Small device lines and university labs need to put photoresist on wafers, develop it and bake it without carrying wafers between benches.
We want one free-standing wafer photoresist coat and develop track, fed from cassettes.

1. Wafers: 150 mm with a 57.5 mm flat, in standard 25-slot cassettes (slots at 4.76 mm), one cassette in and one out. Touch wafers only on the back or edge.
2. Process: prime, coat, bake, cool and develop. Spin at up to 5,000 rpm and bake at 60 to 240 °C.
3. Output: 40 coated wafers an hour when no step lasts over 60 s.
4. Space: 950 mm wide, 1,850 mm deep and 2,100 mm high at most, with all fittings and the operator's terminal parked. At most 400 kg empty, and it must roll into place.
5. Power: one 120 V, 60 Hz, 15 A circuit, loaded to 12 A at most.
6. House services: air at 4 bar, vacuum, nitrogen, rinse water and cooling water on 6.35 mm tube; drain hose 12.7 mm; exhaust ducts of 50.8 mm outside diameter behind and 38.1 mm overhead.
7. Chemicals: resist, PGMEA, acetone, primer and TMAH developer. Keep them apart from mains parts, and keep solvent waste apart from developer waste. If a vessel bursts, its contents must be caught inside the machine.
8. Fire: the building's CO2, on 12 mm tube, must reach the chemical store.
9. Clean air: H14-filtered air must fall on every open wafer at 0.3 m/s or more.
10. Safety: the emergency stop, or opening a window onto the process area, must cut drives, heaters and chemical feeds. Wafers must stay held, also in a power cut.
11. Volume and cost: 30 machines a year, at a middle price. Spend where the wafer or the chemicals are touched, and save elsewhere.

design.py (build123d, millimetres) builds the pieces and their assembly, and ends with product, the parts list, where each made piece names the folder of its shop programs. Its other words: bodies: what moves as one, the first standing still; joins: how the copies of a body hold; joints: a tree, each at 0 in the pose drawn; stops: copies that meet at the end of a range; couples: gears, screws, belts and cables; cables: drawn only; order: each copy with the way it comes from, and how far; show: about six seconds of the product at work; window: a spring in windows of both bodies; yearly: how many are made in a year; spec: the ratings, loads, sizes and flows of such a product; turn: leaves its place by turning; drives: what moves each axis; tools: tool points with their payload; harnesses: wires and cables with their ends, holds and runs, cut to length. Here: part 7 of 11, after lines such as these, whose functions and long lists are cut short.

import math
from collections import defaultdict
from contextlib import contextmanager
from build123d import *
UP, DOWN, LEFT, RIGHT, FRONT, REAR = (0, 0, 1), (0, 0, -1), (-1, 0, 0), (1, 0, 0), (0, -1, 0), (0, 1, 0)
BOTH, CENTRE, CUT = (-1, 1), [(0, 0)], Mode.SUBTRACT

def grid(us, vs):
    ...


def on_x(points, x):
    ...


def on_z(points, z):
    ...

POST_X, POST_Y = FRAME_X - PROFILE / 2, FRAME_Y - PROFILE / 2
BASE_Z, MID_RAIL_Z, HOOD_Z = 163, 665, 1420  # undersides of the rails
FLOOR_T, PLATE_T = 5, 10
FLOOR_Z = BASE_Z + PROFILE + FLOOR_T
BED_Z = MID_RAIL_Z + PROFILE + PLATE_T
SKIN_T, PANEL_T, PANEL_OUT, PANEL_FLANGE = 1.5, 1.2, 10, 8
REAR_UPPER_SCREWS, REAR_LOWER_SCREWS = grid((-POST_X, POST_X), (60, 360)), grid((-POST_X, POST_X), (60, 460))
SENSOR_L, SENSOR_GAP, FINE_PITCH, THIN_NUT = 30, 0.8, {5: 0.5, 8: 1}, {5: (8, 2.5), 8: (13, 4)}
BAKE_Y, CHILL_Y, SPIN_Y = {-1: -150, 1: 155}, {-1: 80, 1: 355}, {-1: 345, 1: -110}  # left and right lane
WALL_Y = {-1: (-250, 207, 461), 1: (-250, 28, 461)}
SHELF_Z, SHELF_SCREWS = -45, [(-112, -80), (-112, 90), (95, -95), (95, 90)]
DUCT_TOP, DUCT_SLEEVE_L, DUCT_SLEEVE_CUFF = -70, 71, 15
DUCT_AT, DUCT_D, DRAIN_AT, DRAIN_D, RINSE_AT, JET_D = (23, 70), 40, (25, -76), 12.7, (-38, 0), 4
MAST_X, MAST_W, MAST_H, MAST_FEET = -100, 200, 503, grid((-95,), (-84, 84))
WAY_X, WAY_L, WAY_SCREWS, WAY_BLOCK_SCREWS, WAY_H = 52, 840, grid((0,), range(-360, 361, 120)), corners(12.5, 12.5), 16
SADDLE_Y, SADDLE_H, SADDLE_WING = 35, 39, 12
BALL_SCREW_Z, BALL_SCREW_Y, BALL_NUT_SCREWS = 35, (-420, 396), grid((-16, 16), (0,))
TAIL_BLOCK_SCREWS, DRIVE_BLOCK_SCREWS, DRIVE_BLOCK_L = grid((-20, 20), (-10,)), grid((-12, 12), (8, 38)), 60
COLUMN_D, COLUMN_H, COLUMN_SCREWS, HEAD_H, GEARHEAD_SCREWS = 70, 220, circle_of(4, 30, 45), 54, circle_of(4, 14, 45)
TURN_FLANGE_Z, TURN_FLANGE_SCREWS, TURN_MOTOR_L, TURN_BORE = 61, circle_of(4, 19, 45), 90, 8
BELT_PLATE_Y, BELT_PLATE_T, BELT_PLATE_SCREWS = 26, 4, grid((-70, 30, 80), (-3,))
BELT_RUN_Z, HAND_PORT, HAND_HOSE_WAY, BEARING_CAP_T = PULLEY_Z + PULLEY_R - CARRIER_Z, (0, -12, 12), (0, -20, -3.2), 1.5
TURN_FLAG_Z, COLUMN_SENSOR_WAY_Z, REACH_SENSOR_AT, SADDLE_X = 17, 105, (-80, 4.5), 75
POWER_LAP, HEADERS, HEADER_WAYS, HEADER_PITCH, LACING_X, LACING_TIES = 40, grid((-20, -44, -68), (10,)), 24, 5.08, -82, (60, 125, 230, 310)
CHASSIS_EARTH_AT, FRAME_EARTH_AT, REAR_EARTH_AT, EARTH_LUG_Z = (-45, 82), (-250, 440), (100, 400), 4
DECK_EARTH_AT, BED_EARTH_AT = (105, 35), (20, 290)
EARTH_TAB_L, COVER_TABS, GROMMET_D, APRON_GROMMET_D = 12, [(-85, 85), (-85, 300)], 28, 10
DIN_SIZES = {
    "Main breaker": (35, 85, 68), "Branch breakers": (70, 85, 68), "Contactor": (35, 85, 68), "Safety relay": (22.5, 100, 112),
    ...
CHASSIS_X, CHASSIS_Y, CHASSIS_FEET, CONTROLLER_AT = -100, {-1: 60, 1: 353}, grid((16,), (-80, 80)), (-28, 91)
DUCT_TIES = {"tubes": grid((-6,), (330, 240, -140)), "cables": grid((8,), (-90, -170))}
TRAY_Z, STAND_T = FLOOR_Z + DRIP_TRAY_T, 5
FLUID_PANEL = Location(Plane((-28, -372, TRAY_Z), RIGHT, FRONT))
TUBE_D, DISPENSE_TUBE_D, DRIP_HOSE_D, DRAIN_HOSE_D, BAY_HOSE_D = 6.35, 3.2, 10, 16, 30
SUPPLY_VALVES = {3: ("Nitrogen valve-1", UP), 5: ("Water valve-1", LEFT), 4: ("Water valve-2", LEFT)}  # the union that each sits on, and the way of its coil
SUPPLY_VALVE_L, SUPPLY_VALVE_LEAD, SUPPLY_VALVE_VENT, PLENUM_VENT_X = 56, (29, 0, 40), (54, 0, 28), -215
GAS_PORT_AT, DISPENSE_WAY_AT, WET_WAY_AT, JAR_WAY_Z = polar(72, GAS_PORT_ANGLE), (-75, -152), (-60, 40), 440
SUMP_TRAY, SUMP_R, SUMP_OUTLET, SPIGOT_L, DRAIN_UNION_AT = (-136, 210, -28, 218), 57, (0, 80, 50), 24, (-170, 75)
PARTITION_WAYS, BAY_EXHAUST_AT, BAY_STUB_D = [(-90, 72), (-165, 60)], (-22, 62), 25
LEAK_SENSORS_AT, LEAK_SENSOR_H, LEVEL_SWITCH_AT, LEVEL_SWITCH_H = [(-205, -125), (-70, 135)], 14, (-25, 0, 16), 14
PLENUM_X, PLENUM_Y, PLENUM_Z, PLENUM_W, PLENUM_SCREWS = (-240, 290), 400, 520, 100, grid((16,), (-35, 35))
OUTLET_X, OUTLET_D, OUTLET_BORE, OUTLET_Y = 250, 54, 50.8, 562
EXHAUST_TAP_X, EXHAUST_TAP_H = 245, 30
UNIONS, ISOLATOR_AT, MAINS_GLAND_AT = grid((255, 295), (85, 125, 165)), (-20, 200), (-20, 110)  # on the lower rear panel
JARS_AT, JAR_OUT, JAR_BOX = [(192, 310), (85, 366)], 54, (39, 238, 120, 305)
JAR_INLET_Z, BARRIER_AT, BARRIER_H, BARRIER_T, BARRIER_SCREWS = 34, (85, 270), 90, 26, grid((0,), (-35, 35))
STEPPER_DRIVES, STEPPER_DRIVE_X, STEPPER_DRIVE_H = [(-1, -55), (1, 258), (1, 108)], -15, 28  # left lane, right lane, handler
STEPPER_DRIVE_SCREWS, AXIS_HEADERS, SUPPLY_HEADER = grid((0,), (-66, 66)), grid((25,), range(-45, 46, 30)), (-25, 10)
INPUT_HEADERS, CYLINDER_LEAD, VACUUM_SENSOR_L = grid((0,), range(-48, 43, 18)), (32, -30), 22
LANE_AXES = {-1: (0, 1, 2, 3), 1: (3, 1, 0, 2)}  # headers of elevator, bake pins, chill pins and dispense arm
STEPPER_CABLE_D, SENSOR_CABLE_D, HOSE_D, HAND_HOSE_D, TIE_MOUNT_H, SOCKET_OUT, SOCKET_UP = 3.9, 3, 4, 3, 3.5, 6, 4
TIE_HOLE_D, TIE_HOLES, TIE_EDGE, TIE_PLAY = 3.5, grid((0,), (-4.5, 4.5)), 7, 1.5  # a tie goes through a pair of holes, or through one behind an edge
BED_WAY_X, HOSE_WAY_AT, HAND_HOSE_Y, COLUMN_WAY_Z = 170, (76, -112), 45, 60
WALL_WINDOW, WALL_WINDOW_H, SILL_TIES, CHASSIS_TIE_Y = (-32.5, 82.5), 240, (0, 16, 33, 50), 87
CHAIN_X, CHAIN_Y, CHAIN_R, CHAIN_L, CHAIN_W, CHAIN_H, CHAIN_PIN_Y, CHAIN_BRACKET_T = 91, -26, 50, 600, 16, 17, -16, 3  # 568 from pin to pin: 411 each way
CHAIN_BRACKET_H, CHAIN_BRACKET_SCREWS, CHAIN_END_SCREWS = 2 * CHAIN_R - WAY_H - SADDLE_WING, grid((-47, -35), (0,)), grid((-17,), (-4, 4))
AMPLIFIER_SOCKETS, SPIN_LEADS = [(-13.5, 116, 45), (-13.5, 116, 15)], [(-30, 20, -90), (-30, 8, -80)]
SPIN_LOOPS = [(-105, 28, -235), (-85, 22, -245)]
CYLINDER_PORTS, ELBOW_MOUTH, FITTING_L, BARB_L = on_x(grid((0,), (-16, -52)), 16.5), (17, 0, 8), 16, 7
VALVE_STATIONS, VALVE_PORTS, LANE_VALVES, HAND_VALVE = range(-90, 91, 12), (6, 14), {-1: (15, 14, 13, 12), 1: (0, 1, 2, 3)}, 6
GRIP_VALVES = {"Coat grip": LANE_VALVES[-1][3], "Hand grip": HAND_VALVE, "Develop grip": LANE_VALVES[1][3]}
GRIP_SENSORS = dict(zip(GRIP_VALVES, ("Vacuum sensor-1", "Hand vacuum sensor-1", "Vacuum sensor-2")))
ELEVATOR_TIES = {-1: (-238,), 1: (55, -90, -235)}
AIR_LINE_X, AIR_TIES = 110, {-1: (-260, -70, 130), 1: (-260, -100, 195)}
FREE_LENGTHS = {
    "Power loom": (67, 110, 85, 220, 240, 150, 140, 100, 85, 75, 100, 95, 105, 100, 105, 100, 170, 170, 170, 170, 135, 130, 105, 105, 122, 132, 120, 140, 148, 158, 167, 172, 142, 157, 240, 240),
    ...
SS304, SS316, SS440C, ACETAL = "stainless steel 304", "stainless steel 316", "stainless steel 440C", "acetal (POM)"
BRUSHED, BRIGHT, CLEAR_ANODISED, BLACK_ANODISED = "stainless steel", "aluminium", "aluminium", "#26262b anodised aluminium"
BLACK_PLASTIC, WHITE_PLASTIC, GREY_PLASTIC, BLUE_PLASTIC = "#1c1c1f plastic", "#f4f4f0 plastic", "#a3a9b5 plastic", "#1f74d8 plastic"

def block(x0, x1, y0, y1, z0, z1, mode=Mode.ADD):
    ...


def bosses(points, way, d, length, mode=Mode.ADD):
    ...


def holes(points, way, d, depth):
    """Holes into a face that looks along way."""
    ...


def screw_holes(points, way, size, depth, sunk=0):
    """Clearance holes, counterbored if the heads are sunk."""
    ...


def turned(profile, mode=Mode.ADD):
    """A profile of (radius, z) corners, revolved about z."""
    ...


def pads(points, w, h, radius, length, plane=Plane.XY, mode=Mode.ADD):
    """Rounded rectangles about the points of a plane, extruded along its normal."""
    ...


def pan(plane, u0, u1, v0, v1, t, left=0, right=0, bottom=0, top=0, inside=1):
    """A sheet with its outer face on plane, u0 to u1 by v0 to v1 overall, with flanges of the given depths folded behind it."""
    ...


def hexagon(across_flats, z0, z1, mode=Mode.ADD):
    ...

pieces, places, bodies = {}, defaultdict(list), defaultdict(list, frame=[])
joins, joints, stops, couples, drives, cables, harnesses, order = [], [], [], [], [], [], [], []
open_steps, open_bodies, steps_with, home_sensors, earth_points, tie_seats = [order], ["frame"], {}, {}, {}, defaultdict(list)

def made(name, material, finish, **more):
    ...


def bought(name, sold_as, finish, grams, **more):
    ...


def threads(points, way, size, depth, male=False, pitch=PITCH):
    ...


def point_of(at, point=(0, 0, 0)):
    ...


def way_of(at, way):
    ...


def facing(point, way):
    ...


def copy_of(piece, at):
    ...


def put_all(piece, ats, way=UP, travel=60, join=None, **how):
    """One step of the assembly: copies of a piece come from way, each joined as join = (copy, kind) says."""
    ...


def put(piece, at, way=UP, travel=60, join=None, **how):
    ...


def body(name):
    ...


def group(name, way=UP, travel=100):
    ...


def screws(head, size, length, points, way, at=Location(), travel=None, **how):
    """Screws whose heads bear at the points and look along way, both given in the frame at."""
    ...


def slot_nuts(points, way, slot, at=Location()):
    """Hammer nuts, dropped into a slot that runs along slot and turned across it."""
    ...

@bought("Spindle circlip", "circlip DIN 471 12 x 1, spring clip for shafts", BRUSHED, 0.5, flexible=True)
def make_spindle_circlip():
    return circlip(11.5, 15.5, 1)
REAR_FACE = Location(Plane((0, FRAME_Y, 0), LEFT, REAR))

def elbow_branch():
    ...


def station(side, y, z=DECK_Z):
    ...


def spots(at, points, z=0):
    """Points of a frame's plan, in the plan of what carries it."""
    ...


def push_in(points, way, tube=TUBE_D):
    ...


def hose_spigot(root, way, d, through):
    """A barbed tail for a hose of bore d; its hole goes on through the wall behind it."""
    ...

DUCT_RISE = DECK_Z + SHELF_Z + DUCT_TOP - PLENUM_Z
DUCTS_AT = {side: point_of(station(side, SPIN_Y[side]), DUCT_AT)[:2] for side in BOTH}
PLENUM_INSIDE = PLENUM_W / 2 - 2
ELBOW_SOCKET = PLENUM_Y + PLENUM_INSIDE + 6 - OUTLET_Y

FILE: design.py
pieces["Return union"] = {**pieces["Bulkhead union"], "bought": "bulkhead union with check valve for 6.35 mm tube, stainless"}  # lets the cooling water out only


def supply_valve():
    """Its stem, drawn with the ferrule, is swaged in a bulkhead union, so that no hose lies ahead of it."""
    bosses([(0, 0, -15)], UP, 6.6, 27)
    pads(CENTRE, 22, 22, 2, 32, Plane.XY.offset(12))
    hexagon(14, 44, SUPPLY_VALVE_L)
    block(11, 43, -11, 11, 16, SUPPLY_VALVE_LEAD[2])  # coil
    Hole(1.2)
    push_in([(0, 0, SUPPLY_VALVE_L)], UP)


@bought("Water valve", "solenoid valve 2/2, normally closed, 316, 6 bar, 24 V 3 W, tube stem and compression port 6.35 mm", BLACK_PLASTIC, 120)
def make_water_valve():
    with BuildPart() as part:
        supply_valve()
    return part.part


@bought("Nitrogen valve", "solenoid valve 3/2, normally closed and venting, 316, 7 bar, 24 V 3 W, tube stem and compression port 6.35 mm", BLACK_PLASTIC, 130)
def make_nitrogen_valve():  # without current it lets canisters and bottle down into the exhaust, back through their regulators
    with BuildPart() as part:
        supply_valve()
        bosses([SUPPLY_VALVE_VENT], LEFT, 9, 12)
        push_in([SUPPLY_VALVE_VENT], RIGHT, HOSE_D)
    return part.part


@bought("Drain union", "bulkhead hose connector M22 x 1.5 for 12.7 mm drain hose, PP", GREY_PLASTIC, 10, threads=threads([(0, 0, 0)], UP, 22, 12, male=True))
def make_drain_union():  # to the facility's drain for developer and rinse water
    with BuildPart() as part:
        bosses([(0, 0, 0)], DOWN, 22, 12)
        hexagon(27, 0, 5)
        hose_spigot((0, 0, -12), DOWN, DRAIN_D, 1)
        hose_spigot((0, 0, 5), UP, DRAIN_D, 17)
    return part.part


@bought("Isolator", "rotary mains isolator 2 pole, 120 V 20 A, lockable, 22 mm mount", "#d9242b plastic", 130, threads=threads([(0, 0, 0)], UP, 22, 14, male=True))
def make_isolator():  # its handle is drawn as one with it
    with BuildPart() as part:
        pads(CENTRE, 64, 64, 5, 6)
        turned([(0, -50), (10, -50), (10, -14), (11, -14), (11, 6), (24, 6), (22, 16), (0, 16)])
        pads(CENTRE, 12, 46, 4, 32)
    return part.part


@bought("Mains gland", "cable gland M16 with lock nut", BLACK_PLASTIC, 10, threads=threads([(0, 0, 0)], UP, 16, 9, male=True))
def make_mains_gland():
    with BuildPart() as part:
        turned([(0, -9), (8, -9), (8, 7), (10.5, 7), (10.5, 20), (7.5, 25), (0, 25)])
        hexagon(19, 0, 4)
        Hole(4.5)
    return part.part


@bought("Gland nut", "lock nut M16 x 1.5", BLACK_PLASTIC, 2, threads=threads([(0, 0, 5)], UP, 16, 5))
def make_gland_nut():
    with BuildPart() as part:
        hexagon(22, 0, 5)
        Hole(8)
    return part.part


@made("Jar bracket", SS304, BRUSHED)
def make_jar_bracket():
    with BuildPart() as part:
        pan(Plane((0, 0, 0), LEFT, DOWN), -51, 51, -30, 0, SKIN_T, top=JAR_OUT + 50)
        holes([(0, 0, JAR_OUT)], REAR, 85, SKIN_T)
    return part.part


@made("Jar box", SS304, BRUSHED)
def make_jar_box():  # the panel is its back; the weld beads that close its corners are left out
    out = JAR_OUT + 50
    with BuildPart() as part:
        pan(Plane.XY.offset(out), *JAR_BOX, SKIN_T, out, out, out)
        block(JAR_BOX[1] - 3, JAR_BOX[1] + 1, JARS_AT[0][1] - 32, JAR_BOX[3] + 1, 0, 4, CUT)  # clears the trap jar's bracket
    return part.part


def waste_jar(hose_bore):
    turned([(0, -160), (39, -160), (42, -156), (42, 0), (46, 0), (46, 16), (0, 16), (0, 12), (40, 12), (40, -155), (0, -157)])
    hose_spigot((0, 0, JAR_INLET_Z - SPIGOT_L), UP, hose_bore, 1)
    holes([(25, 0, 16)], UP, 4, 4)  # vent


@bought("Trap jar", "liquid and air separator jar 0.9 l, PP, barbed inlet 12.7 mm", "#dcdad6 plastic", 160, threads=threads([LEVEL_SWITCH_AT], UP, 8, 4, pitch=FINE_PITCH))
def make_trap_jar():
    with BuildPart() as part:
        waste_jar(DRAIN_D)
        holes([LEVEL_SWITCH_AT], UP, 8, 4)
    return part.part


@bought("Drip jar", "liquid and air separator jar 0.9 l, PP, barbed inlet 8 mm", "#dcdad6 plastic", 160)
def make_drip_jar():
    with BuildPart() as part:
        waste_jar(DRIP_HOSE_D - 2)
    return part.part


@bought("Probe barrier", "isolating barrier [Ex ia] for a NAMUR probe, 10.5 V 13 mA 34 mW at most, relay output, 24 V 1 W, in a wall housing", BLUE_PLASTIC, 110, threads=threads(on_z(BARRIER_SCREWS, 0), DOWN, 4, 8))
def make_probe_barrier():  # the probe's terminals lie 70 from those of the supply
    with BuildPart() as part:
        pads(CENTRE, 40, BARRIER_H, 3, BARRIER_T)
        holes(on_z(BARRIER_SCREWS, 0), DOWN, 4, 8)
    return part.part


@bought("Level switch", "level probe M8 x 1, PFA, intrinsically safe, two-wire NAMUR, 8.2 V", WHITE_PLASTIC, 7, threads=threads([(0, 0, 0)], UP, 8, 6, male=True, pitch=FINE_PITCH))
def make_level_switch():  # stops the coater at 0.65 l, some 60 wafers
    with BuildPart() as part:
        turned([(0, -44), (3, -41), (3, -6), (4, -6), (4, LEVEL_SWITCH_H), (0, LEVEL_SWITCH_H)])
        hexagon(13, 0, 5)
    return part.part


def fit_facility_panel():
    at = REAR_FACE * Pos(0, BASE_Z)
    slot_nuts(on_z(REAR_LOWER_SCREWS, 0), UP, REAR, at)
    stud = put("Earth stud", Pos(*REAR_EARTH_AT, FLOOR_Z))
    with group("facility panel", REAR):
        panel = put("Lower rear panel", at)
        brackets = put_all("Jar bracket", [at * Pos(u, v, SKIN_T) for u, v in JARS_AT], REAR, join=(panel, "weld"))
        put("Jar box", at * Pos(0, 0, SKIN_T), REAR, join=(panel, "weld"))
        tab = put("Earth tab", at * facing((-REAR_EARTH_AT[0], MAINS_GLAND_AT[1], 0), DOWN), FRONT, join=(panel, "weld"))
        put_all("Grommet", [at * Pos(u, JAR_WAY_Z) for u, _ in JARS_AT], REAR)
        for piece, nut, points in (("Bulkhead union", "Nut M12", UNIONS[:-1]), ("Return union", "Nut M12", UNIONS[-1:]), ("Isolator", "Panel nut", [ISOLATOR_AT]), ("Drain union", "Panel nut", [DRAIN_UNION_AT]), ("Mains gland", "Gland nut", [MAINS_GLAND_AT])):
            put_all(piece, [at * Pos(u, v, SKIN_T) for u, v in points], REAR)
            put_all(nut, [at * facing(point, DOWN) for point in on_z(points, 0)], FRONT)
        put("Probe barrier", at * Pos(*BARRIER_AT) * Rot(0, 180, 0), FRONT)
        screws("Button", 4, 8, on_z(BARRIER_SCREWS, SKIN_T), UP, at * Pos(*BARRIER_AT), path=[(0, JAR_OUT, 0), (0, 0, 250)])  # down through the drip jar's empty bracket
    screws("Button", 6, 10, on_z(REAR_LOWER_SCREWS, SKIN_T), UP, at)
    for k, (valve, coil) in SUPPLY_VALVES.items():
        mouth = Location(Plane(point_of(places["Bulkhead union"][k - 1], (0, 0, -28)), coil, FRONT))
        put(valve.rpartition("-")[0], mouth, join=(f"Bulkhead union-{k}", "crimp"), path=[(0, -40, 0), (-200, 0, 0)])
    put("Push-in fitting", facing((PLENUM_VENT_X, PLENUM_Y - PLENUM_W / 2, PLENUM_Z), FRONT), FRONT, 10)
    for jar, (u, v), bracket in zip(("Trap jar", "Drip jar"), JARS_AT, brackets):
        put(jar, at * facing((u, v, SKIN_T + JAR_OUT), REAR), UP, 180, (bracket, "rests"))
    put("Exhaust elbow", Location(Plane((OUTLET_X, OUTLET_Y, PLENUM_Z), DOWN, RIGHT)), REAR, 120)
    screws("Cap", 5, 12, [(0, ELBOW_SOCKET + 7, OUTLET_D / 2 + 12)], UP, places["Exhaust elbow"][0])
    put("Level switch", places["Trap jar"][0] * Pos(*LEVEL_SWITCH_AT))
    bond("Rear panel bond", stud, 0, REAR, earth_tab(tab))
    bond("Plenum bond", stud, 1, RIGHT, earth_tab("Earth tab-3"))

def fit_plenum():
    ends = [Pos(x, PLENUM_Y, PLENUM_Z) * Rot(0, 0, 90 - side * 90) for side, x in zip(BOTH, PLENUM_X)]
    tap = Pos(EXHAUST_TAP_X, PLENUM_Y, PLENUM_Z + PLENUM_W / 2)
    with group("plenum", DOWN, 350):
        box = put("Plenum", Pos(0, PLENUM_Y, PLENUM_Z))
        put("Coater duct", Pos(*DUCTS_AT[-1], PLENUM_Z + PLENUM_INSIDE), join=(box, "weld"))
        put("Developer duct", Pos(*DUCTS_AT[1], PLENUM_Z), FRONT, join=(box, "weld"))
        put("Exhaust outlet", facing((OUTLET_X, PLENUM_Y + PLENUM_INSIDE, PLENUM_Z), REAR), REAR, join=(box, "weld"))
        put("Plenum boss", tap, join=(box, "weld"))
        drain = facing((EXHAUST_TAP_X, PLENUM_Y, PLENUM_Z - PLENUM_W / 2), DOWN)
        put("Plenum boss", drain, DOWN, join=(box, "weld"))
        put("Bay stub", facing((BAY_EXHAUST_AT[0], PLENUM_Y - PLENUM_INSIDE, PLENUM_Z), FRONT), FRONT, join=(box, "weld"))
        for at in ends:
            put("Plenum end", at, way_of(at, RIGHT), join=(box, "weld"))
        put("Earth tab", facing((*REAR_EARTH_AT, PLENUM_Z - PLENUM_W / 2), DOWN), DOWN, join=(box, "weld"))
        put("Exhaust switch", tap * Pos(0, 0, EXHAUST_TAP_H), UP, 20)
        put("Screw plug", drain * Pos(0, 0, EXHAUST_TAP_H), DOWN, 20)
    for at in ends:
        screws("Button", 5, 10, on_z(PLENUM_SCREWS, BED_Z - PLATE_T - PLENUM_Z - 2), DOWN, at)
    for (x, y), duct in zip(DUCTS_AT.values(), ("Coater duct-1", "Developer duct-1")):
        put("Duct sleeve", Pos(x, y, PLENUM_Z + DUCT_RISE - DUCT_SLEEVE_CUFF), join=(duct, "clamp"))


# ---------------------------------------------------------------- Cables and hoses of the axes

PHASES = (("A+", "black"), ("A-", "green"), ("B+", "red"), ("B-", "blue"))
MOTOR_PINS = "1346"
SENSOR_CORES = (("+24V", "brown"), ("0V", "blue"), ("signal", "black"))
SERVO_CORES = (("U", "red"), ("V", "white"), ("W", "black"), ("PE", "green-yellow"))
ENCODER_CORES = (("+5V", "red"), ("0V", "black"), ("DATA+", "blue"), ("DATA-", "violet"))


@bought("Stepper drive", "stepper controller, 4 axes and 6 sensor ports of two inputs, 24 V 3 A each, with cooling base", BLACK_PLASTIC, 260)
def make_stepper_drive():  # each sensor port: 1 +24V, 2 0V, 3 and 4 inputs
    with BuildPart() as part:
        pads(CENTRE, 80, 144, 3, 3)
        pads(CENTRE, 78, 120, 3, STEPPER_DRIVE_H)
        for headers, length in ((AXIS_HEADERS + INPUT_HEADERS, 16.4), ([SUPPLY_HEADER], 20.2)):
            pads(headers, 11.4, length, 0.3, -6.5, Plane.XY.offset(STEPPER_DRIVE_H), CUT)
        screw_holes(on_z(STEPPER_DRIVE_SCREWS, 0), DOWN, 4, 3)
    return part.part


@bought("Tie mount", "cable tie mount 12.5 x 12.5, nylon, self-adhesive", WHITE_PLASTIC, 0.3)
def make_tie_mount():
    with BuildPart() as part:
        pads(CENTRE, 12.5, 12.5, 1, 1)
        block(-4.5, 4.5, -2.5, 2.5, 1, TIE_MOUNT_H)
        block(-2, 2, -2.5, 2.5, 1, 2.4, CUT)
    return part.part


@bought("Speed controller", "push-in elbow M5 for 4 mm tube, with meter-out throttle", GREY_PLASTIC, 7, threads=threads([(0, 0, 0)], UP, 5, 4, male=True))
def make_speed_controller():
    with BuildPart() as part:
        turned([(0, -4), (2.5, -4), (2.5, 0), (4.8, 0), (4.8, 14), (2, 14), (2, 17), (3.5, 17), (3.5, 21), (0, 21)])
        elbow_branch()
    return part.part


@made("Chain bracket", SS304, BRUSHED)
def make_chain_bracket():
    with BuildPart() as part:
        pan(Plane.YZ.offset(-CHAIN_W / 2 - 0.5), -9, 9, 0, CHAIN_BRACKET_H, CHAIN_BRACKET_T, bottom=44.5, top=15)
        screw_holes(on_z(CHAIN_BRACKET_SCREWS, 0), DOWN, 4, CHAIN_BRACKET_T)
        holes(on_z(CHAIN_END_SCREWS, CHAIN_BRACKET_H), UP, 3, CHAIN_BRACKET_T)
    return part.part


ENERGY_CHAIN = "energy chain, one-piece PP band with film hinges, 13 x 14 inside, with end links"


@bought("Energy chain", ENERGY_CHAIN, BLACK_PLASTIC, 65, flexible=True)
def make_energy_chain():
    bend, start, wall = (math.pi * CHAIN_R - CHAIN_L) / 2, CHAIN_PIN_Y + 6, 1.5
    with BuildPart() as part:
        for w, h, mode in ((CHAIN_W, CHAIN_H, Mode.ADD), (CHAIN_W - 2 * wall, CHAIN_H - 2 * wall, CUT)):
            with BuildSketch(Plane.YZ):
                SlotCenterPoint((0, 0), (bend, 0), 2 * CHAIN_R + h)
                SlotCenterPoint((0, 0), (bend, 0), 2 * CHAIN_R - h, mode=CUT)
                with Locations((start, 0)):
                    Rectangle(CHAIN_L, CHAIN_L, align=(Align.MIN, Align.CENTER), mode=CUT)
            extrude(amount=w / 2, both=True, mode=mode)
        with Locations(*[(0, y, s * (CHAIN_R + 0.6)) for s in BOTH for y in range(start - 16, round(bend), -20)]):
            Box(CHAIN_W, 0.5, CHAIN_H, mode=CUT)
        with Locations(*[Pos(0, bend) * Rot(k * 22.5, 0, 0) * Pos(0, 0, CHAIN_R + 0.6) for k in range(1, 8)]):
            Box(CHAIN_W, 4, CHAIN_H, mode=CUT)
        for s in BOTH:
            bosses(on_x(grid((CHAIN_PIN_Y,), (-CHAIN_R, CHAIN_R)), s * CHAIN_W / 2), (s, 0, 0), 5, 0.7)
    return part.part


@bought("Chain end", ENERGY_CHAIN, BLACK_PLASTIC, 2)
def make_chain_end():
    side = CHAIN_W / 2 + 0.1
    with BuildPart() as part:
        block(-22, side + 1.5, -9, 9, 0, 2)
        block(-2.5, 2.5, -4.5, 4.5, 2, TIE_MOUNT_H)
        block(-7, 7, -2, 2, 0, 2.4, CUT)
        for s in BOTH:
            block(s * side, s * (side + 1.5), CHAIN_PIN_Y - 6, -4, 0, CHAIN_H)
        holes([(CHAIN_W, CHAIN_PIN_Y, CHAIN_H / 2)], RIGHT, 5.2, 2 * CHAIN_W)
        screw_holes(on_z(CHAIN_END_SCREWS, 0), DOWN, 3, 2)
    return part.part


def fit_chain_end(height):
    at = Pos(CHAIN_X, CHAIN_Y, BED_Z + height)
    end = put("Chain end", at, REAR, 30)
    screws("Button", 3, 6, on_z(CHAIN_END_SCREWS, 2), UP, at)
    return end


def fit_energy_chain(foot):
    wing = Pos(CHAIN_X, CHAIN_Y, BED_Z + WAY_H + SADDLE_WING)
    put("Energy chain", Pos(CHAIN_X, CHAIN_Y, BED_Z + CHAIN_R + CHAIN_H / 2), FRONT, join=(foot, "snap"))
    with body("carriage"):
        put("Chain bracket", wing)
        screws("Button", 4, 10, on_z(CHAIN_BRACKET_SCREWS, CHAIN_BRACKET_T), UP, wing)
        fit_chain_end(2 * CHAIN_R)


def wire_end(copy, by, point, out, row=None, **more):
    """An end of a harness; point, out and row are in the copy's own frame."""
    piece, _, n = copy.rpartition("-")
    at, row = places[piece][int(n) - 1], row or (RIGHT if out[1] else REAR)
    return {"on": copy, "by": by, "at": point_of(at, point), "out": way_of(at, out), "row": way_of(at, row), **more}


def tie_bridge(x, y, z, s):
    """A bridge for a tie across y, on a face at z that looks up (s = 1) or down."""
    block(x - 2.5, x + 2.5, y - 4.5, y + 4.5, z, z + s * TIE_MOUNT_H)
    block(x - 2.5, x + 2.5, y - 2, y + 2, z + s, z + s * 2.4, CUT)


def tie(carrier, point, way, along, d, late=None):
    """A mount for a bundle d across, stuck on a face that looks along way while its carrier is still bare, or brought in by the path late when the bundle is laid."""
    at, steps = Location(Plane(point, along, way)), order if late else steps_with[carrier]
    mount = copy_of("Tie mount", at)
    joins.append([mount, carrier, "glue"])
    before = len(steps) if late else next(k for k, each in enumerate(steps, 1) if carrier in each.get("put", ()))
    steps.insert(before, {"put": [mount], **({"path": late} if late else {"from": way, "travel": 42})})
    return {"tie": mount, "at": point_of(at, (0, 0, TIE_MOUNT_H + d / 2)), "along": along}


def lace(carrier, point, way, along, d):
    """A tie for a bundle d across, threaded through its carrier at a face or an edge that looks along way."""
    (piece, _, n), at = carrier.rpartition("-"), Location(Plane(point, along, way))
    tie_seats[piece].append(places[piece][int(n) - 1].inverse() * at)
    return {"tie": carrier, "at": point_of(at, (0, 0, TIE_PLAY + d / 2)), "along": along}


def tie_holes(piece, way, t):
    """The holes for the ties that are laced through a plate, t thick along way."""
    mouths = defaultdict(set)
    for at in tie_seats[piece]:
        out = tuple(way_of(at, UP))
        if Vector(out).dot(Vector(way)):
            mouths[out].update(tuple(point_of(at, point)) for point in TIE_HOLES)
        else:
            mouths[way].add(tuple(point_of(Pos(Vector(way) * t / 2) * at, (0, 0, -TIE_EDGE))))
    for out, points in mouths.items():
        holes(sorted(points), out, TIE_HOLE_D, t)


def harness(name, runs, leads, **more):
    """Each run lists ends and holds as (name, place), with the points that the fitter leads it by between them."""
    ends, holds, named, lengths = {}, {}, [], iter(FREE_LENGTHS.get(name, ()))
    for run in runs:
        run = run if isinstance(run, dict) else {"via": run}
        stations = [item for item in run["via"] if isinstance(item, tuple) and isinstance(item[0], str)]
        for key, place in stations:
            (ends if "out" in place or "board" in place or place.get("by") == "strip" else holds)[key] = place
        via = []
        for item in run["via"][:-1]:
            via += [item[0], CHAIN_L if run.get("chain") else next(lengths, 0)] if item in stations else [item]
        named.append({**run, "via": [*via, stations[-1][0]]})
    harnesses.append({"name": name, "after": order[-1]["put"][-1], "ends": ends, "holds": holds, "runs": named, "cables": leads, **more})


def earth_tab(copy):
    return wire_end(copy, "spade 6.3", (0, 0, EARTH_TAB_L), UP, RIGHT)


def earth_wire(name, ring, tab, *via):
    harness(name, [[("stud", ring), *via, ("tab", tab)]], [], wires=[["PE", "stud.1", "tab.1", "2.5 mm2 green-yellow", 0]])


def bond(name, stud, lug, out, tab, *via):
    """An earth wire from the lower or upper lug of a stud in the floor."""
    earth_wire(name, wire_end(stud, "ring M4", (0, 0, EARTH_LUG_Z + lug), out, UP), tab, *via)


def lay_deck_bonds():
    """Each hot plate is earthed by a lug under one of its screws, whose thread is bare, and so on through deck and bed to the floor plate."""
    lug = lambda stud, k, out: wire_end(stud, "ring M4", (0, 0, EARTH_LUG_Z + k), out, UP)
    for side, lane in LANES.items():
        screw, deck, bed = (earth_points[place, side] for place in ("plate", "deck", "bed"))
        along = lambda way: {"out": way_of(station(side, BAKE_Y[side]), way)}
        earth_wire(f"{lane} plate bond", lug(deck, 0, LEFT) | along(LEFT), wire_end(screw, "ring M4", (0, 0, 0), RIGHT, UP) | along(RIGHT))
        earth_wire(f"{lane} deck bond", lug(deck, 1, REAR) | along(REAR), lug(bed, 0, REAR))
    bond("Bed bond", put("Earth stud", Pos(*BED_EARTH_AT, FLOOR_Z), UP, 20), 0, FRONT, lug(earth_points["bed"], 0, FRONT) | {"out": FRONT})


def sleeved(run):
    return {"via": run, "cover": "grey sleeve"}


def axis_header(unit, axis):
    return wire_end(f"Stepper drive-{unit}", "pluggable 3.81 4", (*AXIS_HEADERS[axis], STEPPER_DRIVE_H), UP, keyed="coding pins", fitted_in_place=True)


def stepper_cable(name, start, end, amps, pins="1234", kind="4x0.14 robot cable", d=STEPPER_CABLE_D):
    cores = [[f"{name} {net}", str(n), pin, colour, amps] for n, (pin, (net, colour)) in enumerate(zip(pins, PHASES), 1)]
    return {"kind": kind, "d": d, "from": start, "to": end, "cores": cores}


def input_header(unit, k):
    return wire_end(f"Stepper drive-{unit}", "pluggable 3.81 4", (*INPUT_HEADERS[k], STEPPER_DRIVE_H), UP, keyed="coding pins", fitted_in_place=True)


def sensor_tail(axis):
    return wire_end(home_sensors[axis], "mould", (0, 0, -SENSOR_L), DOWN)


def sensor_net(name, net):
    return f"{name} {net}" if net == "signal" else net


def sensor_cable(name, start="input", end="sensor"):
    cores = [[sensor_net(name, net), str(n), str(n), colour, 0.02] for n, (net, colour) in enumerate(SENSOR_CORES, 1)]
    return {"kind": "3x0.14 robot cable", "d": SENSOR_CABLE_D, "from": start, "to": end, "cores": cores}


def lay_lane_steppers(side):
    """Each lane's drive lies on the bed between its two pin lifts, which find their home at the actuator's own stop."""
    n, lane, d = (side + 3) // 2, {-1: "Left", 1: "Right"}[side], STEPPER_CABLE_D + SENSOR_CABLE_D
    wall = station(side, WALL_Y[side][1], BED_Z)
    elevator_axis, bake_axis, chill_axis, arm_axis = LANE_AXES[side]
    x, under = side * BED_WAY_X, BED_Z - PLATE_T
    socket = lambda motor, length: ("motor", wire_end(motor, "JST PH 6", (21 + SOCKET_OUT, 0, SOCKET_UP - length), RIGHT))

    def lay_homed(name, axis, k, lead, ties, motor, sensor):
        runs = [[("drive", axis_header(n, axis)), *lead, *ties, socket(motor, 40)], [("input", input_header(n, k)), *lead, ties[0]], [ties[-1], ("sensor", sensor_tail(sensor))]]
        harness(name, runs, [stepper_cable(name, "drive", "motor", 1.2, MOTOR_PINS), sensor_cable(f"{name} home")])

    ties = [(f"bed {k}", lace("Bed-1", (x, y, under), DOWN, FRONT, d)) for k, y in enumerate(ELEVATOR_TIES[side], 1)]
    lay_homed(f"{lane} elevator", elevator_axis, 1, [(x, BAKE_Y[side], BED_Z)], ties, f"Elevator motor-{n}", {-1: "send elevator", 1: "receive elevator"}[side])
    for name, axis, k in ((f"{lane} bake pins", bake_axis, 2 * n - 1), (f"{lane} chill pins", chill_axis, 2 * n)):
        harness(name, [[("drive", axis_header(n, axis)), socket(f"Pin actuator-{k}", 34)]], [stepper_cable(name, "drive", "motor", 0.7, MOTOR_PINS)])
    window = tie(f"Module wall-{2 * n}", point_of(wall, (WALL_WINDOW[0], 0, 185)), way_of(wall, RIGHT), way_of(wall, REAR), d)
    lay_homed(f"{lane} arm", arm_axis, 1 - side, [], [("wall", window)], f"Arm motor-{n}", {-1: "coat arm", 1: "develop arm"}[side])


def lay_cassette_sensor(side):
    """Its cable hangs in a loop from the platform to the window of the front wall, where the slot sensor's joins it."""
    n, name = (side + 3) // 2, {-1: "Send cassette", 1: "Receive cassette"}[side]
    front, middle = (station(side, y, BED_Z) for y in WALL_Y[side][:2])
    ties = [("front wall", tie(f"Module wall-{2 * n - 1}", point_of(front, (WALL_WINDOW[1], 0, 140)), way_of(front, LEFT), FRONT, 2 * SENSOR_CABLE_D))]
    if side > 0:
        ties.insert(0, on_sill(side, SILL_TIES[2], 2 * SENSOR_CABLE_D, FRONT))
        ties.insert(1, ("bed", lace("Bed-1", (BED_WAY_X - 12, SPIN_Y[side] + 15, BED_Z), UP, FRONT, 2 * SENSOR_CABLE_D)))
    sensor = wire_end(f"Cassette sensor-{n}", "mould", (0, 0, -38), DOWN)
    mast = ("mast", lace(f"Module wall-{2 * n - 1}", point_of(front, (MAST_X - 14, side * PLATE_T / 2, 240)), FRONT, UP, SENSOR_CABLE_D))
    runs = [
        [("input", input_header(n, 1 + side)), *ties, ("sensor", sensor)],
        [("slot input", input_header(n, 3)), ties[0]],
        [ties[-1], point_of(front, (-50, side * 12, 150)), mast, ("slot sensor", wire_end(f"Slot sensor-{n}", "mould", (0, 0, -SENSOR_L), DOWN))],
    ]
    harness(name, runs, [sensor_cable(name), sensor_cable(f"{name} slot", "slot input", "slot sensor")])


def lay_cylinder_switches(side):
    """The hand may reach into a station only while the reed switch of its lid or chuck reports the end of the stroke."""
    n, lane = (side + 3) // 2, LANES[side]
    wall, chassis = station(side, WALL_Y[side][1], BED_Z), station(side, CHASSIS_Y[side], BED_Z)
    holds = {
        "chuck": lace(f"Module wall-{2 * n}", point_of(wall, (WALL_WINDOW[1], 0, 170)), way_of(wall, LEFT), way_of(wall, (0, 1, 1)), SENSOR_CABLE_D),
        "lid": lace(f"Module chassis-{n}", point_of(chassis, (CHASSIS_X + 2, side * CHASSIS_TIE_Y, 205)), way_of(chassis, RIGHT), UP, SENSOR_CABLE_D),
    }
    for k, ((duty, hold), s) in enumerate(zip(holds.items(), (-1, -side))):
        lead = wire_end(f"Cylinder body-{2 * n - 1 + k}", "mould", (0, s * CYLINDER_LEAD[0], CYLINDER_LEAD[1]), (0, s, 0))
        pins = {"+24V": "1", f"{lane} {duty} down": "3", f"{lane} {duty} up": "4"}  # the reeds take no 0V
        cores = [[net, pin, str(way), colour, 0.01] for way, ((net, pin), colour) in enumerate(zip(pins.items(), CORE_COLOURS), 1)]
        cable = {"kind": "3x0.14 cable", "d": SENSOR_CABLE_D, "from": "input", "to": "switches", "cores": cores}
        harness(f"{lane} {duty} switches", [[("input", input_header(n, 4 + k)), ("tie", hold), ("switches", lead)]], [cable])


def lay_spin_cables(side):
    n, name, at = (side + 3) // 2, {-1: "Coat", 1: "Develop"}[side], station(side, SPIN_Y[side])
    kinds = (("power", "pluggable 5.08 4", "4x0.5 robot cable", 5.6, SERVO_CORES, 2), ("encoder", "pluggable 3.81 4", "4x0.14 screened robot cable", 4.4, ENCODER_CORES, 0.1))
    for (duty, plug, kind, d, cores, amps), socket, lead, bow in zip(kinds, AMPLIFIER_SOCKETS, SPIN_LEADS, SPIN_LOOPS):
        run = [("amplifier", wire_end(f"Servo amplifier-{n}", plug, socket, REAR, UP)), point_of(at, bow), ("motor", wire_end(f"Spin motor-{n}", "mould", lead, LEFT))]
        wired = [[net if net == "PE" else f"{name} {net}", str(k), str(k), colour, amps] for k, (net, colour) in enumerate(cores, 1)]
        harness(f"{name} spin {duty}", [run], [{"kind": kind, "d": d, "from": "amplifier", "to": "motor", "cores": wired}])


def lay_traverse_cables():
    face = BALL_SCREW_Y[1] + DRIVE_BLOCK_L
    ties = [(f"bed {k}", lace("Bed-1", (CHAIN_X + 16, y, BED_Z), UP, REAR, d)) for k, (y, d) in enumerate(((260, 8), (face - 20, 5.6)), 1)]
    motor = ("motor", wire_end("Traverse motor-1", "mould", (0, -28, -40), FRONT, UP))
    runs = [[("drive", axis_header(3, 0)), *ties, motor], [("input", input_header(3, 0)), ties[0], ("sensor", sensor_tail("traverse"))]]
    harness("Traverse", runs, [stepper_cable("Traverse", "drive", "motor", 2.8, kind="4x0.5 robot cable", d=5.6), sensor_cable("Traverse home")])


def lay_handler_lines():
    """Cables and the hand's vacuum tube follow the carriage in the energy chain; those of the reach go on up the hollow turn shaft."""
    column, motor, slide = (places[piece][0] for piece in ("Column", "Turn motor", "Reach base"))
    pair = ("pair", {"at": (150, 75, BED_Z + 50), "along": (-1, -0.2, -0.6)})
    fixed, moving = [(f"chain end {n}", {"tie": f"Chain end-{n}", "at": point_of(at, (0, 0, CHAIN_H / 2)), "along": FRONT}) for n, at in enumerate(places["Chain end"], 1)]
    with body("turntable"):
        plate = ("belt plate", tie("Belt plate-1", point_of(slide, (-45, BELT_PLATE_Y + BELT_PLATE_T, 6)), way_of(slide, REAR), way_of(slide, LEFT), 3))
    fork = ("fork", {"at": point_of(column, (14, 0, COLUMN_WAY_Z + 2)), "along": (-1, 0, 0.5), "body": "carriage"})
    strip = ("strip", {"by": "strip", "body": "carriage", "at": point_of(motor, (-2, -2, -TURN_MOTOR_L - 20)), "along": UP})
    valve = port(GRIP_SENSORS["Hand grip"], (0, 0, VACUUM_SENSOR_L), UP)
    panel = ("panel", lace("Fluid panel-1", (valve["at"][0], *point_of(FLUID_PANEL, (0, 300, -STAND_T))[1:]), REAR, UP, 2.4 * HAND_HOSE_D))
    *bed, branch = under_bed([(20, -250), (CHAIN_X - 6, -45), (BED_WAY_X - 18, 85)], REAR, 2.4 * HAND_HOSE_D, covered=[2])
    base = ("base", {"by": "Reach base-1", "at": point_of(slide, Vector(HAND_HOSE_WAY) + (0, 3, 0)), "along": way_of(slide, FRONT)})
    out = [point_of(slide, (0, 1, -20)), point_of(slide, (0, 20, -3.7))]
    runs = [
        [("turn drive", axis_header(3, 2)), pair],
        [("reach drive", axis_header(3, 3)), pair],
        [("turn input", input_header(3, 1)), pair],
        [("reach input", input_header(3, 2)), pair],
        sleeved([pair, fixed]),
        [("valve", valve), panel],
        sleeved([panel, *bed]),
        [bed[-1], (CHAIN_X, HAND_HOSE_Y, BED_Z - PLATE_T / 2), fixed],
        {"via": [fixed, moving], "chain": True},
        [moving, fork, ("turn", wire_end("Turn motor-1", "mould", (0, 13, -TURN_MOTOR_L), DOWN))],
        [fork, point_of(column, (0, COLUMN_D / 2 - 5, COLUMN_SENSOR_WAY_Z)), ("turn sensor", sensor_tail("turn"))],
        [fork, strip],
        [strip, *out, plate, ("reach", wire_end("Reach motor-1", "JST PH 6", (14 + SOCKET_OUT, 0, SOCKET_UP - 32), RIGHT, fitted_in_place=True))],
        [plate, ("reach sensor", wire_end(home_sensors["reach"], "solder", (0, 0, -SENSOR_L), DOWN, pitch=1))],
        [fork, point_of(motor, (0, 1.5, -TURN_MOTOR_L)), point_of(slide, (0, -1, -20)), base, ("hand", wire_end("Hand barb-1", "fitting", (0, 0, BARB_L), UP))],
    ]
    leads = [[f"Reach {net}", f"strip.{n}", f"reach.{pin}", f"AWG26 PTFE flex {colour}", 0.7] for n, (pin, (net, colour)) in enumerate(zip(MOTOR_PINS, PHASES), 1)]
    home = sensor_cable("Reach home", "reach input", "strip")
    for core in home["cores"]:
        net, pin, _, colour, amps = core
        core[2] = str(len(PHASES) + int(pin))
        leads.append([net, f"strip.{core[2]}", f"reach sensor.{pin}", f"AWG26 PTFE flex {colour}", amps])
    hose = {"kind": "yellow PU hose", "d": HAND_HOSE_D, "from": "valve", "to": "hand"}
    motors = [stepper_cable("Turn", "turn drive", "turn", 1), stepper_cable("Reach", "reach drive", "strip", 0.7)]
    rise = ("rise", {"at": (BED_WAY_X + 10, BAKE_Y[1] - 25, BED_Z + 55), "along": (0.3, 0, 1)})
    runs.append(sleeved([bed[-1], branch, rise]))
    for k, name in enumerate(GRIP_VALVES):
        runs += [[(name, wire_end(GRIP_SENSORS[name], "mould", (0, -8, VACUUM_SENSOR_L), UP)), panel], [rise, (f"{name} input", input_header(3, 3 + k))]]
    grips = [sensor_cable(name, f"{name} input", name) for name in GRIP_VALVES]
    harness("Handler", runs, [*motors, sensor_cable("Turn home", "turn input", "turn sensor"), home, hose, *grips], wires=leads)


def lay_lane_air(side):
    """Six hoses from the valve manifold: up and down for lid and chuck, and vacuum for hot plate and spindle."""
    n, lane, under = (side + 3) // 2, {-1: "Left", 1: "Right"}[side], BED_Z - PLATE_T
    bake, spin, pair, six = station(side, BAKE_Y[side]), station(side, SPIN_Y[side]), 2 * HOSE_D, 3 * HOSE_D
    valves = [[wire_end("Valve manifold-1", "fitting", (VALVE_STATIONS[k], 30, z), REAR, RIGHT) for z in VALVE_PORTS] for k in LANE_VALVES[side]]
    x = valves[1][0]["at"][0]
    panel = ("panel", lace("Fluid panel-1", (x, *point_of(FLUID_PANEL, (0, 300, -STAND_T))[1:]), REAR, UP, six))
    fan = ("fan", {"at": (x, *point_of(FLUID_PANEL, (0, 187, -13))[1:]), "along": UP})
    bed = [(f"bed {k}", lace("Bed-1", (side * AIR_LINE_X, y, under), DOWN, REAR, d)) for k, (y, d) in enumerate(zip(AIR_TIES[side], (six, six, 2.2 * HOSE_D)), 1)]
    deck = ("deck", tie(f"{lane} deck-1", point_of(bake, (0, -side * 118, -PLATE_T)), DOWN, way_of(bake, LEFT), pair))
    shelf = ("shelf", tie(f"Spin shelf-{n}", point_of(spin, (HOSE_WAY_AT[0], -75, SHELF_Z - PLATE_T)), DOWN, way_of(spin, REAR), pair))
    wall = ("wall", lace(f"Module wall-{2 * n}", point_of(station(side, WALL_Y[side][1], BED_Z), (WALL_WINDOW[1] + 9, PLATE_T / 2, 100)), way_of(spin, REAR), UP, HOSE_D))
    to_lid, to_chuck = bed[1:][::-side]
    runs = [
        sleeved([fan, panel, *bed]),
        sleeved([to_lid, (side * (BED_WAY_X - 15), CHILL_Y[side] - 58, BED_Z), deck]),
        sleeved([to_chuck, spots(spin, [HOSE_WAY_AT], BED_Z)[0], shelf]),
    ]
    hoses = []

    def hose(name, start, way, end, of):
        runs.extend([[(f"{name} valve", start), fan], [*way, (name, end)]])
        hoses.append({"kind": f"{of} hose 4x2.5", "d": HOSE_D, "from": f"{name} valve", "to": name})

    for duty, hold, ports, first in (("lid", deck, valves[0], 4 * n - 1), ("chuck", shelf, valves[1], 4 * n - 3)):
        for k, (stroke, start) in enumerate(zip(("down", "up"), ports)):
            hose(f"{duty} {stroke}", start, [hold], wire_end(f"Speed controller-{first + k}", "fitting", ELBOW_MOUTH, RIGHT), "green PU")
    hose("plate vacuum", valves[2][0], [bed[n - 1], (side * (BED_WAY_X - 15), BAKE_Y[side] - 15, BED_Z), point_of(bake, (75, 30, -90))], wire_end(f"Vacuum elbow-{n}", "fitting", ELBOW_MOUTH, RIGHT), "white PFA")
    hose("chuck vacuum", port(f"Vacuum sensor-{n}", (0, 0, VACUUM_SENSOR_L), UP), [to_chuck, spots(spin, [HOSE_WAY_AT], BED_Z)[0], wall], wire_end(f"Push-in fitting-{2 * n - 1}", "fitting", (0, 0, FITTING_L), UP), "yellow PU")
    harness(f"{lane} air", runs, hoses)


def lay_drive_lines():
    lay_traverse_cables()
    lay_handler_lines()
    for side in BOTH:
        lay_lane_steppers(side)
        lay_cassette_sensor(side)
        lay_cylinder_switches(side)
        lay_spin_cables(side)
        lay_lane_air(side)
        lay_lane_feed(side)
        lay_lane_links(side)
        plumb_lane(side)
    lay_switch_lines()
    lay_deck_bonds()


# ---------------------------------------------------------------- Supply and control wiring

MAINS_COLOURS = ("black", "white", "green-yellow")
CORE_COLOURS = ("white", "brown", "green", "yellow", "grey", "pink", "blue", "red", "black", "violet", "grey-pink", "red-blue")  # DIN 47100
LANES = {-1: "Left", 1: "Right"}

# Sockets of the module board and the nets on their pins
BOARD_SOCKETS = {
    "J1": ("MOTOR24", "+24V", "0V", "A", "B", "HEAT"),  # from the power unit
    "J2": ("MOTOR24", "+24V", "0V", "A", "B"),  # the lane's stepper drive
    "J3": ("MOTOR24", "+24V", "0V", "A", "B"),  # the handler's stepper drive
    "J4": ("+24V", "0V", "A", "B", "HEAT"),  # temperature controller
    "J5": (*(f"VALVE{k}" for k in range(1, 11)), "COIL24", "0V"),  # solenoids and dump valve, behind the contactors and a 1 A fuse; 1 and 2 lift lid and chuck, 9 and 10 lower them
    "J6": ("+24V", "0V", "A", "B"),  # spin amplifier
    "J7": ("+24V", "IN1", "+24V", "IN2", "+24V", "IN3"),
}

SAFETY_LOOPS = tuple(f"{switch} {channel} {way}" for switch in ("Stop", "Guard") for channel in (1, 2) for way in ("out", "back"))
# Plugs on top of the power unit: header, first way, nets
OUTLETS = {
    "Left heater": (1, 1, ("Left heater L", "N", "PE")),
    "Left amplifier": (1, 5, ("Spin L", "N", "PE")),
    "Right heater": (1, 9, ("Right heater L", "N", "PE")),
    "Right amplifier": (1, 13, ("Spin L", "N", "PE")),
    "Filter unit": (1, 18, ("Filter L", "N", "PE")),
    "Left lane": (2, 1, ("MOTOR24", "+24V", "0V", "Left A", "Left B", "Left HEAT")),
    "Right lane": (2, 8, ("MOTOR24", "+24V", "0V", "Right A", "Right B", "Right HEAT")),
    "Alarms": (2, 15, ("Control 24V", "Tray leak", "Control 24V", "Sump leak", "Control 24V", "0V", "Jar full")),
    "Supply valves": (2, 23, ("MOTOR24", "0V")),
    "Pump": (3, 1, ("MOTOR24", "0V", "Pump A", "Pump B")),
    "Terminal": (3, 6, ("Terminal 24V", "0V", "TX", "RX")),
    "Hood": (3, 11, (*SAFETY_LOOPS, "Lamp", "0V", "Sounder", "0V", "Control 24V", "Fume suction")),
}

# Inside the power unit: net, wire, amps, where it comes from, and all that it goes to
POWER_NETS = (
    ("Inlet L", "AWG12 600 V black", 11.5, "inlet", "main top"),
    ("Inlet N", "AWG12 600 V white", 11.5, "inlet", "main top"),
    ("PE", "AWG12 green-yellow", 0, "inlet", "earth in"),
    ("PE", "AWG12 green-yellow", 0, "earth on", "mains row bottom"),
    ("PE", "AWG14 green-yellow", 0, "mains row bottom", "power cover", "breaker cover"),
    ("L", "AWG12 600 V black", 11.5, "main bottom", "branches top"),
    ("N", "AWG12 600 V white", 11.5, "main bottom", "mains row top"),
    ("Supply L", "AWG18 600 V black", 3, "branches bottom", "supply bottom"),
    ("Filter L", "AWG18 600 V black", 1, "branches bottom", "outlets"),
    ("Heater feed", "AWG18 600 V black", 3.4, "branches bottom", "contactor 1 top"),
    ("Spin feed", "AWG18 600 V black", 4, "branches bottom", "contactor 1 top"),
    ("Heater link", "AWG18 600 V black", 3.4, "contactor 1 bottom", "contactor 2 top"),
    ("Spin link", "AWG18 600 V black", 4, "contactor 1 bottom", "contactor 2 top"),
    ("Heater L", "AWG18 600 V black", 1.7, "contactor 2 bottom", "left relay top", "right relay top"),
    ("Spin L", "AWG18 600 V black", 2, "contactor 2 bottom", "outlets"),
    ("Left heater L", "AWG18 600 V black", 1.7, "left relay top", "outlets"),
    ("Right heater L", "AWG18 600 V black", 1.7, "right relay top", "outlets"),
    ("N", "AWG18 600 V white", 3, "mains row top", "supply bottom", "outlets"),
    ("PE", "AWG18 green-yellow", 0, "mains row bottom", "supply bottom", "outlets"),
    ("Supply 24V", "AWG12 red", 12, "supply top", "fuses top"),
    ("0V", "AWG12 blue", 12, "supply top", "24 V row bottom"),
    ("Motor feed", "AWG14 red", 7.7, "fuses bottom", "contactor 1 top"),
    ("Motor link", "AWG14 red", 7.7, "contactor 1 bottom", "contactor 2 top"),
    ("MOTOR24", "AWG14 red", 7.7, "contactor 2 bottom", "24 V row top"),
    ("MOTOR24", "AWG18 red", 4, "24 V row top", "outlets"),
    ("+24V", "AWG22 orange", 1.4, "fuses bottom", "24 V row top"),
    ("+24V", "AWG22 orange", 0.7, "24 V row top", "outlets"),
    ("Terminal 24V", "AWG22 orange", 1.1, "fuses bottom", "outlets"),
    ("Control 24V", "AWG22 orange", 1.6, "fuses bottom", "24 V row top"),
    ("Control 24V", "AWG22 orange", 1, "24 V row top", "controller bottom", "safety bottom", "fan", "outlets"),
    ("0V", "AWG18 blue", 4.5, "24 V row bottom", "outlets"),
    ("0V", "AWG22 blue", 0.7, "24 V row bottom", "controller bottom", "safety bottom", "fan", "contactor 1 bottom", "contactor 2 bottom", "left relay bottom", "right relay bottom"),
    ("Permit", "AWG22 violet", 0.26, "controller top", "safety bottom"),  # the watchdog relay feeds the safety relay's two output contacts
    *((f"Coil {k}", "AWG22 violet", 0.13, "safety bottom", f"contactor {k} top") for k in (1, 2)),
    ("Reset", "AWG22 violet", 0.02, "controller top", "contactor 1 top"),  # through both mirror contacts: a welded pole bars the next start
    ("Mirror", "AWG22 violet", 0.02, "contactor 1 bottom", "contactor 2 top"),
    ("Feedback", "AWG22 violet", 0.02, "contactor 2 bottom", "safety bottom"),
    ("Safe", "AWG22 violet", 0.02, "safety bottom", "controller top"),
    *((net, "AWG22 yellow", 0.03, "safety top", "outlets") for net in SAFETY_LOOPS),
    *((f"{lane} HEAT", "AWG22 violet", 0.02, f"{lane.lower()} relay bottom", "outlets") for lane in LANES.values()),
    *((net, "AWG22 violet", 0.25, "controller top", "outlets") for net in ("Lamp", "Sounder")),
    *((net, "AWG22 violet", 0.01, "controller top", "outlets") for net in ("Tray leak", "Sump leak", "Jar full", "Fume suction")),
    *((net, "AWG24 grey", 0.02, "controller top", "outlets") for net in ("Left A", "Left B", "Right A", "Right B", "Pump A", "Pump B", "TX", "RX")),
)


def multicore(section, start, end, nets, amps, first=1, hot=False):
    """A cable whose cores go pin for pin, from pin first of its start."""
    colours = MAINS_COLOURS if "PE" in nets else CORE_COLOURS
    make = "silicone " * hot + "twisted-pair " * any(net.endswith(("A", "TX")) for net in nets)
    loads = amps if isinstance(amps, tuple) else [amps] * len(nets)
    cores = [[net, str(first + k), str(1 + k), colours[k], loads[k] if k < len(loads) else 0.02] for k, net in enumerate(nets)]
    return {"kind": f"{len(nets)}x{section} {make}cable", "from": start, "to": end, "cores": cores}


def branch_cables(name, ends, amps):
    """One cable from an outlet to each of its ends, which take so many of its ways in turn."""
    nets, first, leads = OUTLETS[name][2], 0, []
    for end, ways in ends:
        leads.append(multicore(0.25, f"{name} plug", end, nets[first : first + ways], amps, first + 1))
        first += ways
    return leads


def outlet(name):
    n, first, nets = OUTLETS[name]
    along = (first - 1 + (len(nets) - HEADER_WAYS) / 2) * HEADER_PITCH
    return f"{name} plug", wire_end(f"Panel header-{n}", f"pluggable 5.08 {len(nets)}", (along, 0, 10), UP, RIGHT, keyed="coding pins", fitted_in_place=True)


def board_socket(side, ref):
    return "board", {"board": f"Module board-{(side + 3) // 2}", "ref": ref, "keyed": "coding pins", "fitted_in_place": True}


def under_bed(points, along, d, covered=()):
    """Where something stands on the bed, a mount takes the place of the holes."""
    return [(f"bed {k}", (tie if k in covered else lace)("Bed-1", (x, y, BED_Z - PLATE_T), DOWN, along, d)) for k, (x, y) in enumerate(points, 1)]


@bought("Tie strip", "cable tie strip with four bridges, 62 x 10, nylon, self-adhesive", WHITE_PLASTIC, 1.2)
def make_tie_strip():
    with BuildPart() as part:
        block(SILL_TIES[0] - 6, SILL_TIES[-1] + 6, -5, 5, 0, 1)
        for x in SILL_TIES:
            tie_bridge(x, 0, 0, 1)
    return part.part


def on_sill(side, x, d, along=REAR):
    """A tie on the strip in the window of the lane's middle wall."""
    n = (side + 3) // 2
    return "sill", {"tie": f"Tie strip-{n}", "at": point_of(places["Tie strip"][n - 1], (x, 0, TIE_MOUNT_H + d / 2)), "along": along}


def in_duct(row, d):
    z = MID_RAIL_Z - 1.5 - TIE_MOUNT_H - d / 2
    return [(f"duct {k}", {"tie": "Wiring duct-1", "at": (x - POST_X, y, z), "along": FRONT}) for k, (x, y) in enumerate(DUCT_TIES[row], 1)]


def on_chassis(side, z, d, hold=lace):
    """A tie under the board's side sockets."""
    at = station(side, CHASSIS_Y[side], BED_Z)
    return "chassis", hold(f"Module chassis-{(side + 3) // 2}", point_of(at, (CHASSIS_X, CHASSIS_TIE_Y, z)), way_of(at, LEFT), DOWN, d)

def lay_power_loom(at, devices, after):
    """Single wires in sleeves, tied to the lacing bar, from which a branch goes to each row of terminals."""
    ties = {z: (f"tie {k}", {"tie": "Lacing bar-1", "at": point_of(at, (LACING_X + 10, 0, z)), "along": UP}) for k, z in enumerate(LACING_TIES, 1)}
    ends = {
        "inlet": wire_end("Mains inlet-1", "spade 6.3", (0, 0, -18), DOWN, RIGHT, pitch=8),
        "fan": wire_end("Fan-1", "lead", (-17, 0, 2), DOWN, pitch=2),
        "earth in": wire_end("Earth stud-2", "ring M4", (0, 0, EARTH_LUG_Z), LEFT, UP),
        "earth on": wire_end("Earth stud-2", "ring M4", (0, 0, EARTH_LUG_Z + 1), RIGHT, UP),
        **{f"header {n}": wire_end(f"Panel header-{n}", "ferrule", (0, 0, -12), DOWN, RIGHT, pitch=HEADER_PITCH) for n in (1, 2, 3)},
    }
    taken, wires = defaultdict(int), []

    def terminal(end):
        taken[end] += 1
        return f"{end}.{taken[end]}"

    for net, wire, amps, source, *loads in POWER_NETS:
        ways = [f"header {n}.{first + k}" for n, first, nets in OUTLETS.values() for k, each in enumerate(nets) if each == net and "outlets" in loads]
        wires += [[net, terminal(source), to, wire, amps] for to in [*(terminal(load) for load in loads if load != "outlets"), *ways]]
    for name, copy in devices.items():
        w, h, depth = DIN_SIZES[copy.rpartition("-")[0]]
        for s, end in zip(BOTH, (f"{name} bottom", f"{name} top")):
            ends[end] = wire_end(copy, "ferrule", (0, s * (h / 2 - 8), depth - 18), UP, RIGHT, pitch=round(w / (taken[end] + 0.5), 1))
    ends.update({"power cover": earth_tab("Earth tab-1"), "breaker cover": earth_tab("Earth tab-2")})
    nearest = lambda end: ties[min(ties, key=lambda z: abs(FLOOR_Z + z - end["at"][2]))]
    runs = [list(ties.values()), *([(name, end), nearest(end)] for name, end in ends.items())]
    harness("Power loom", map(sleeved, runs), [], wires=wires, after=after)
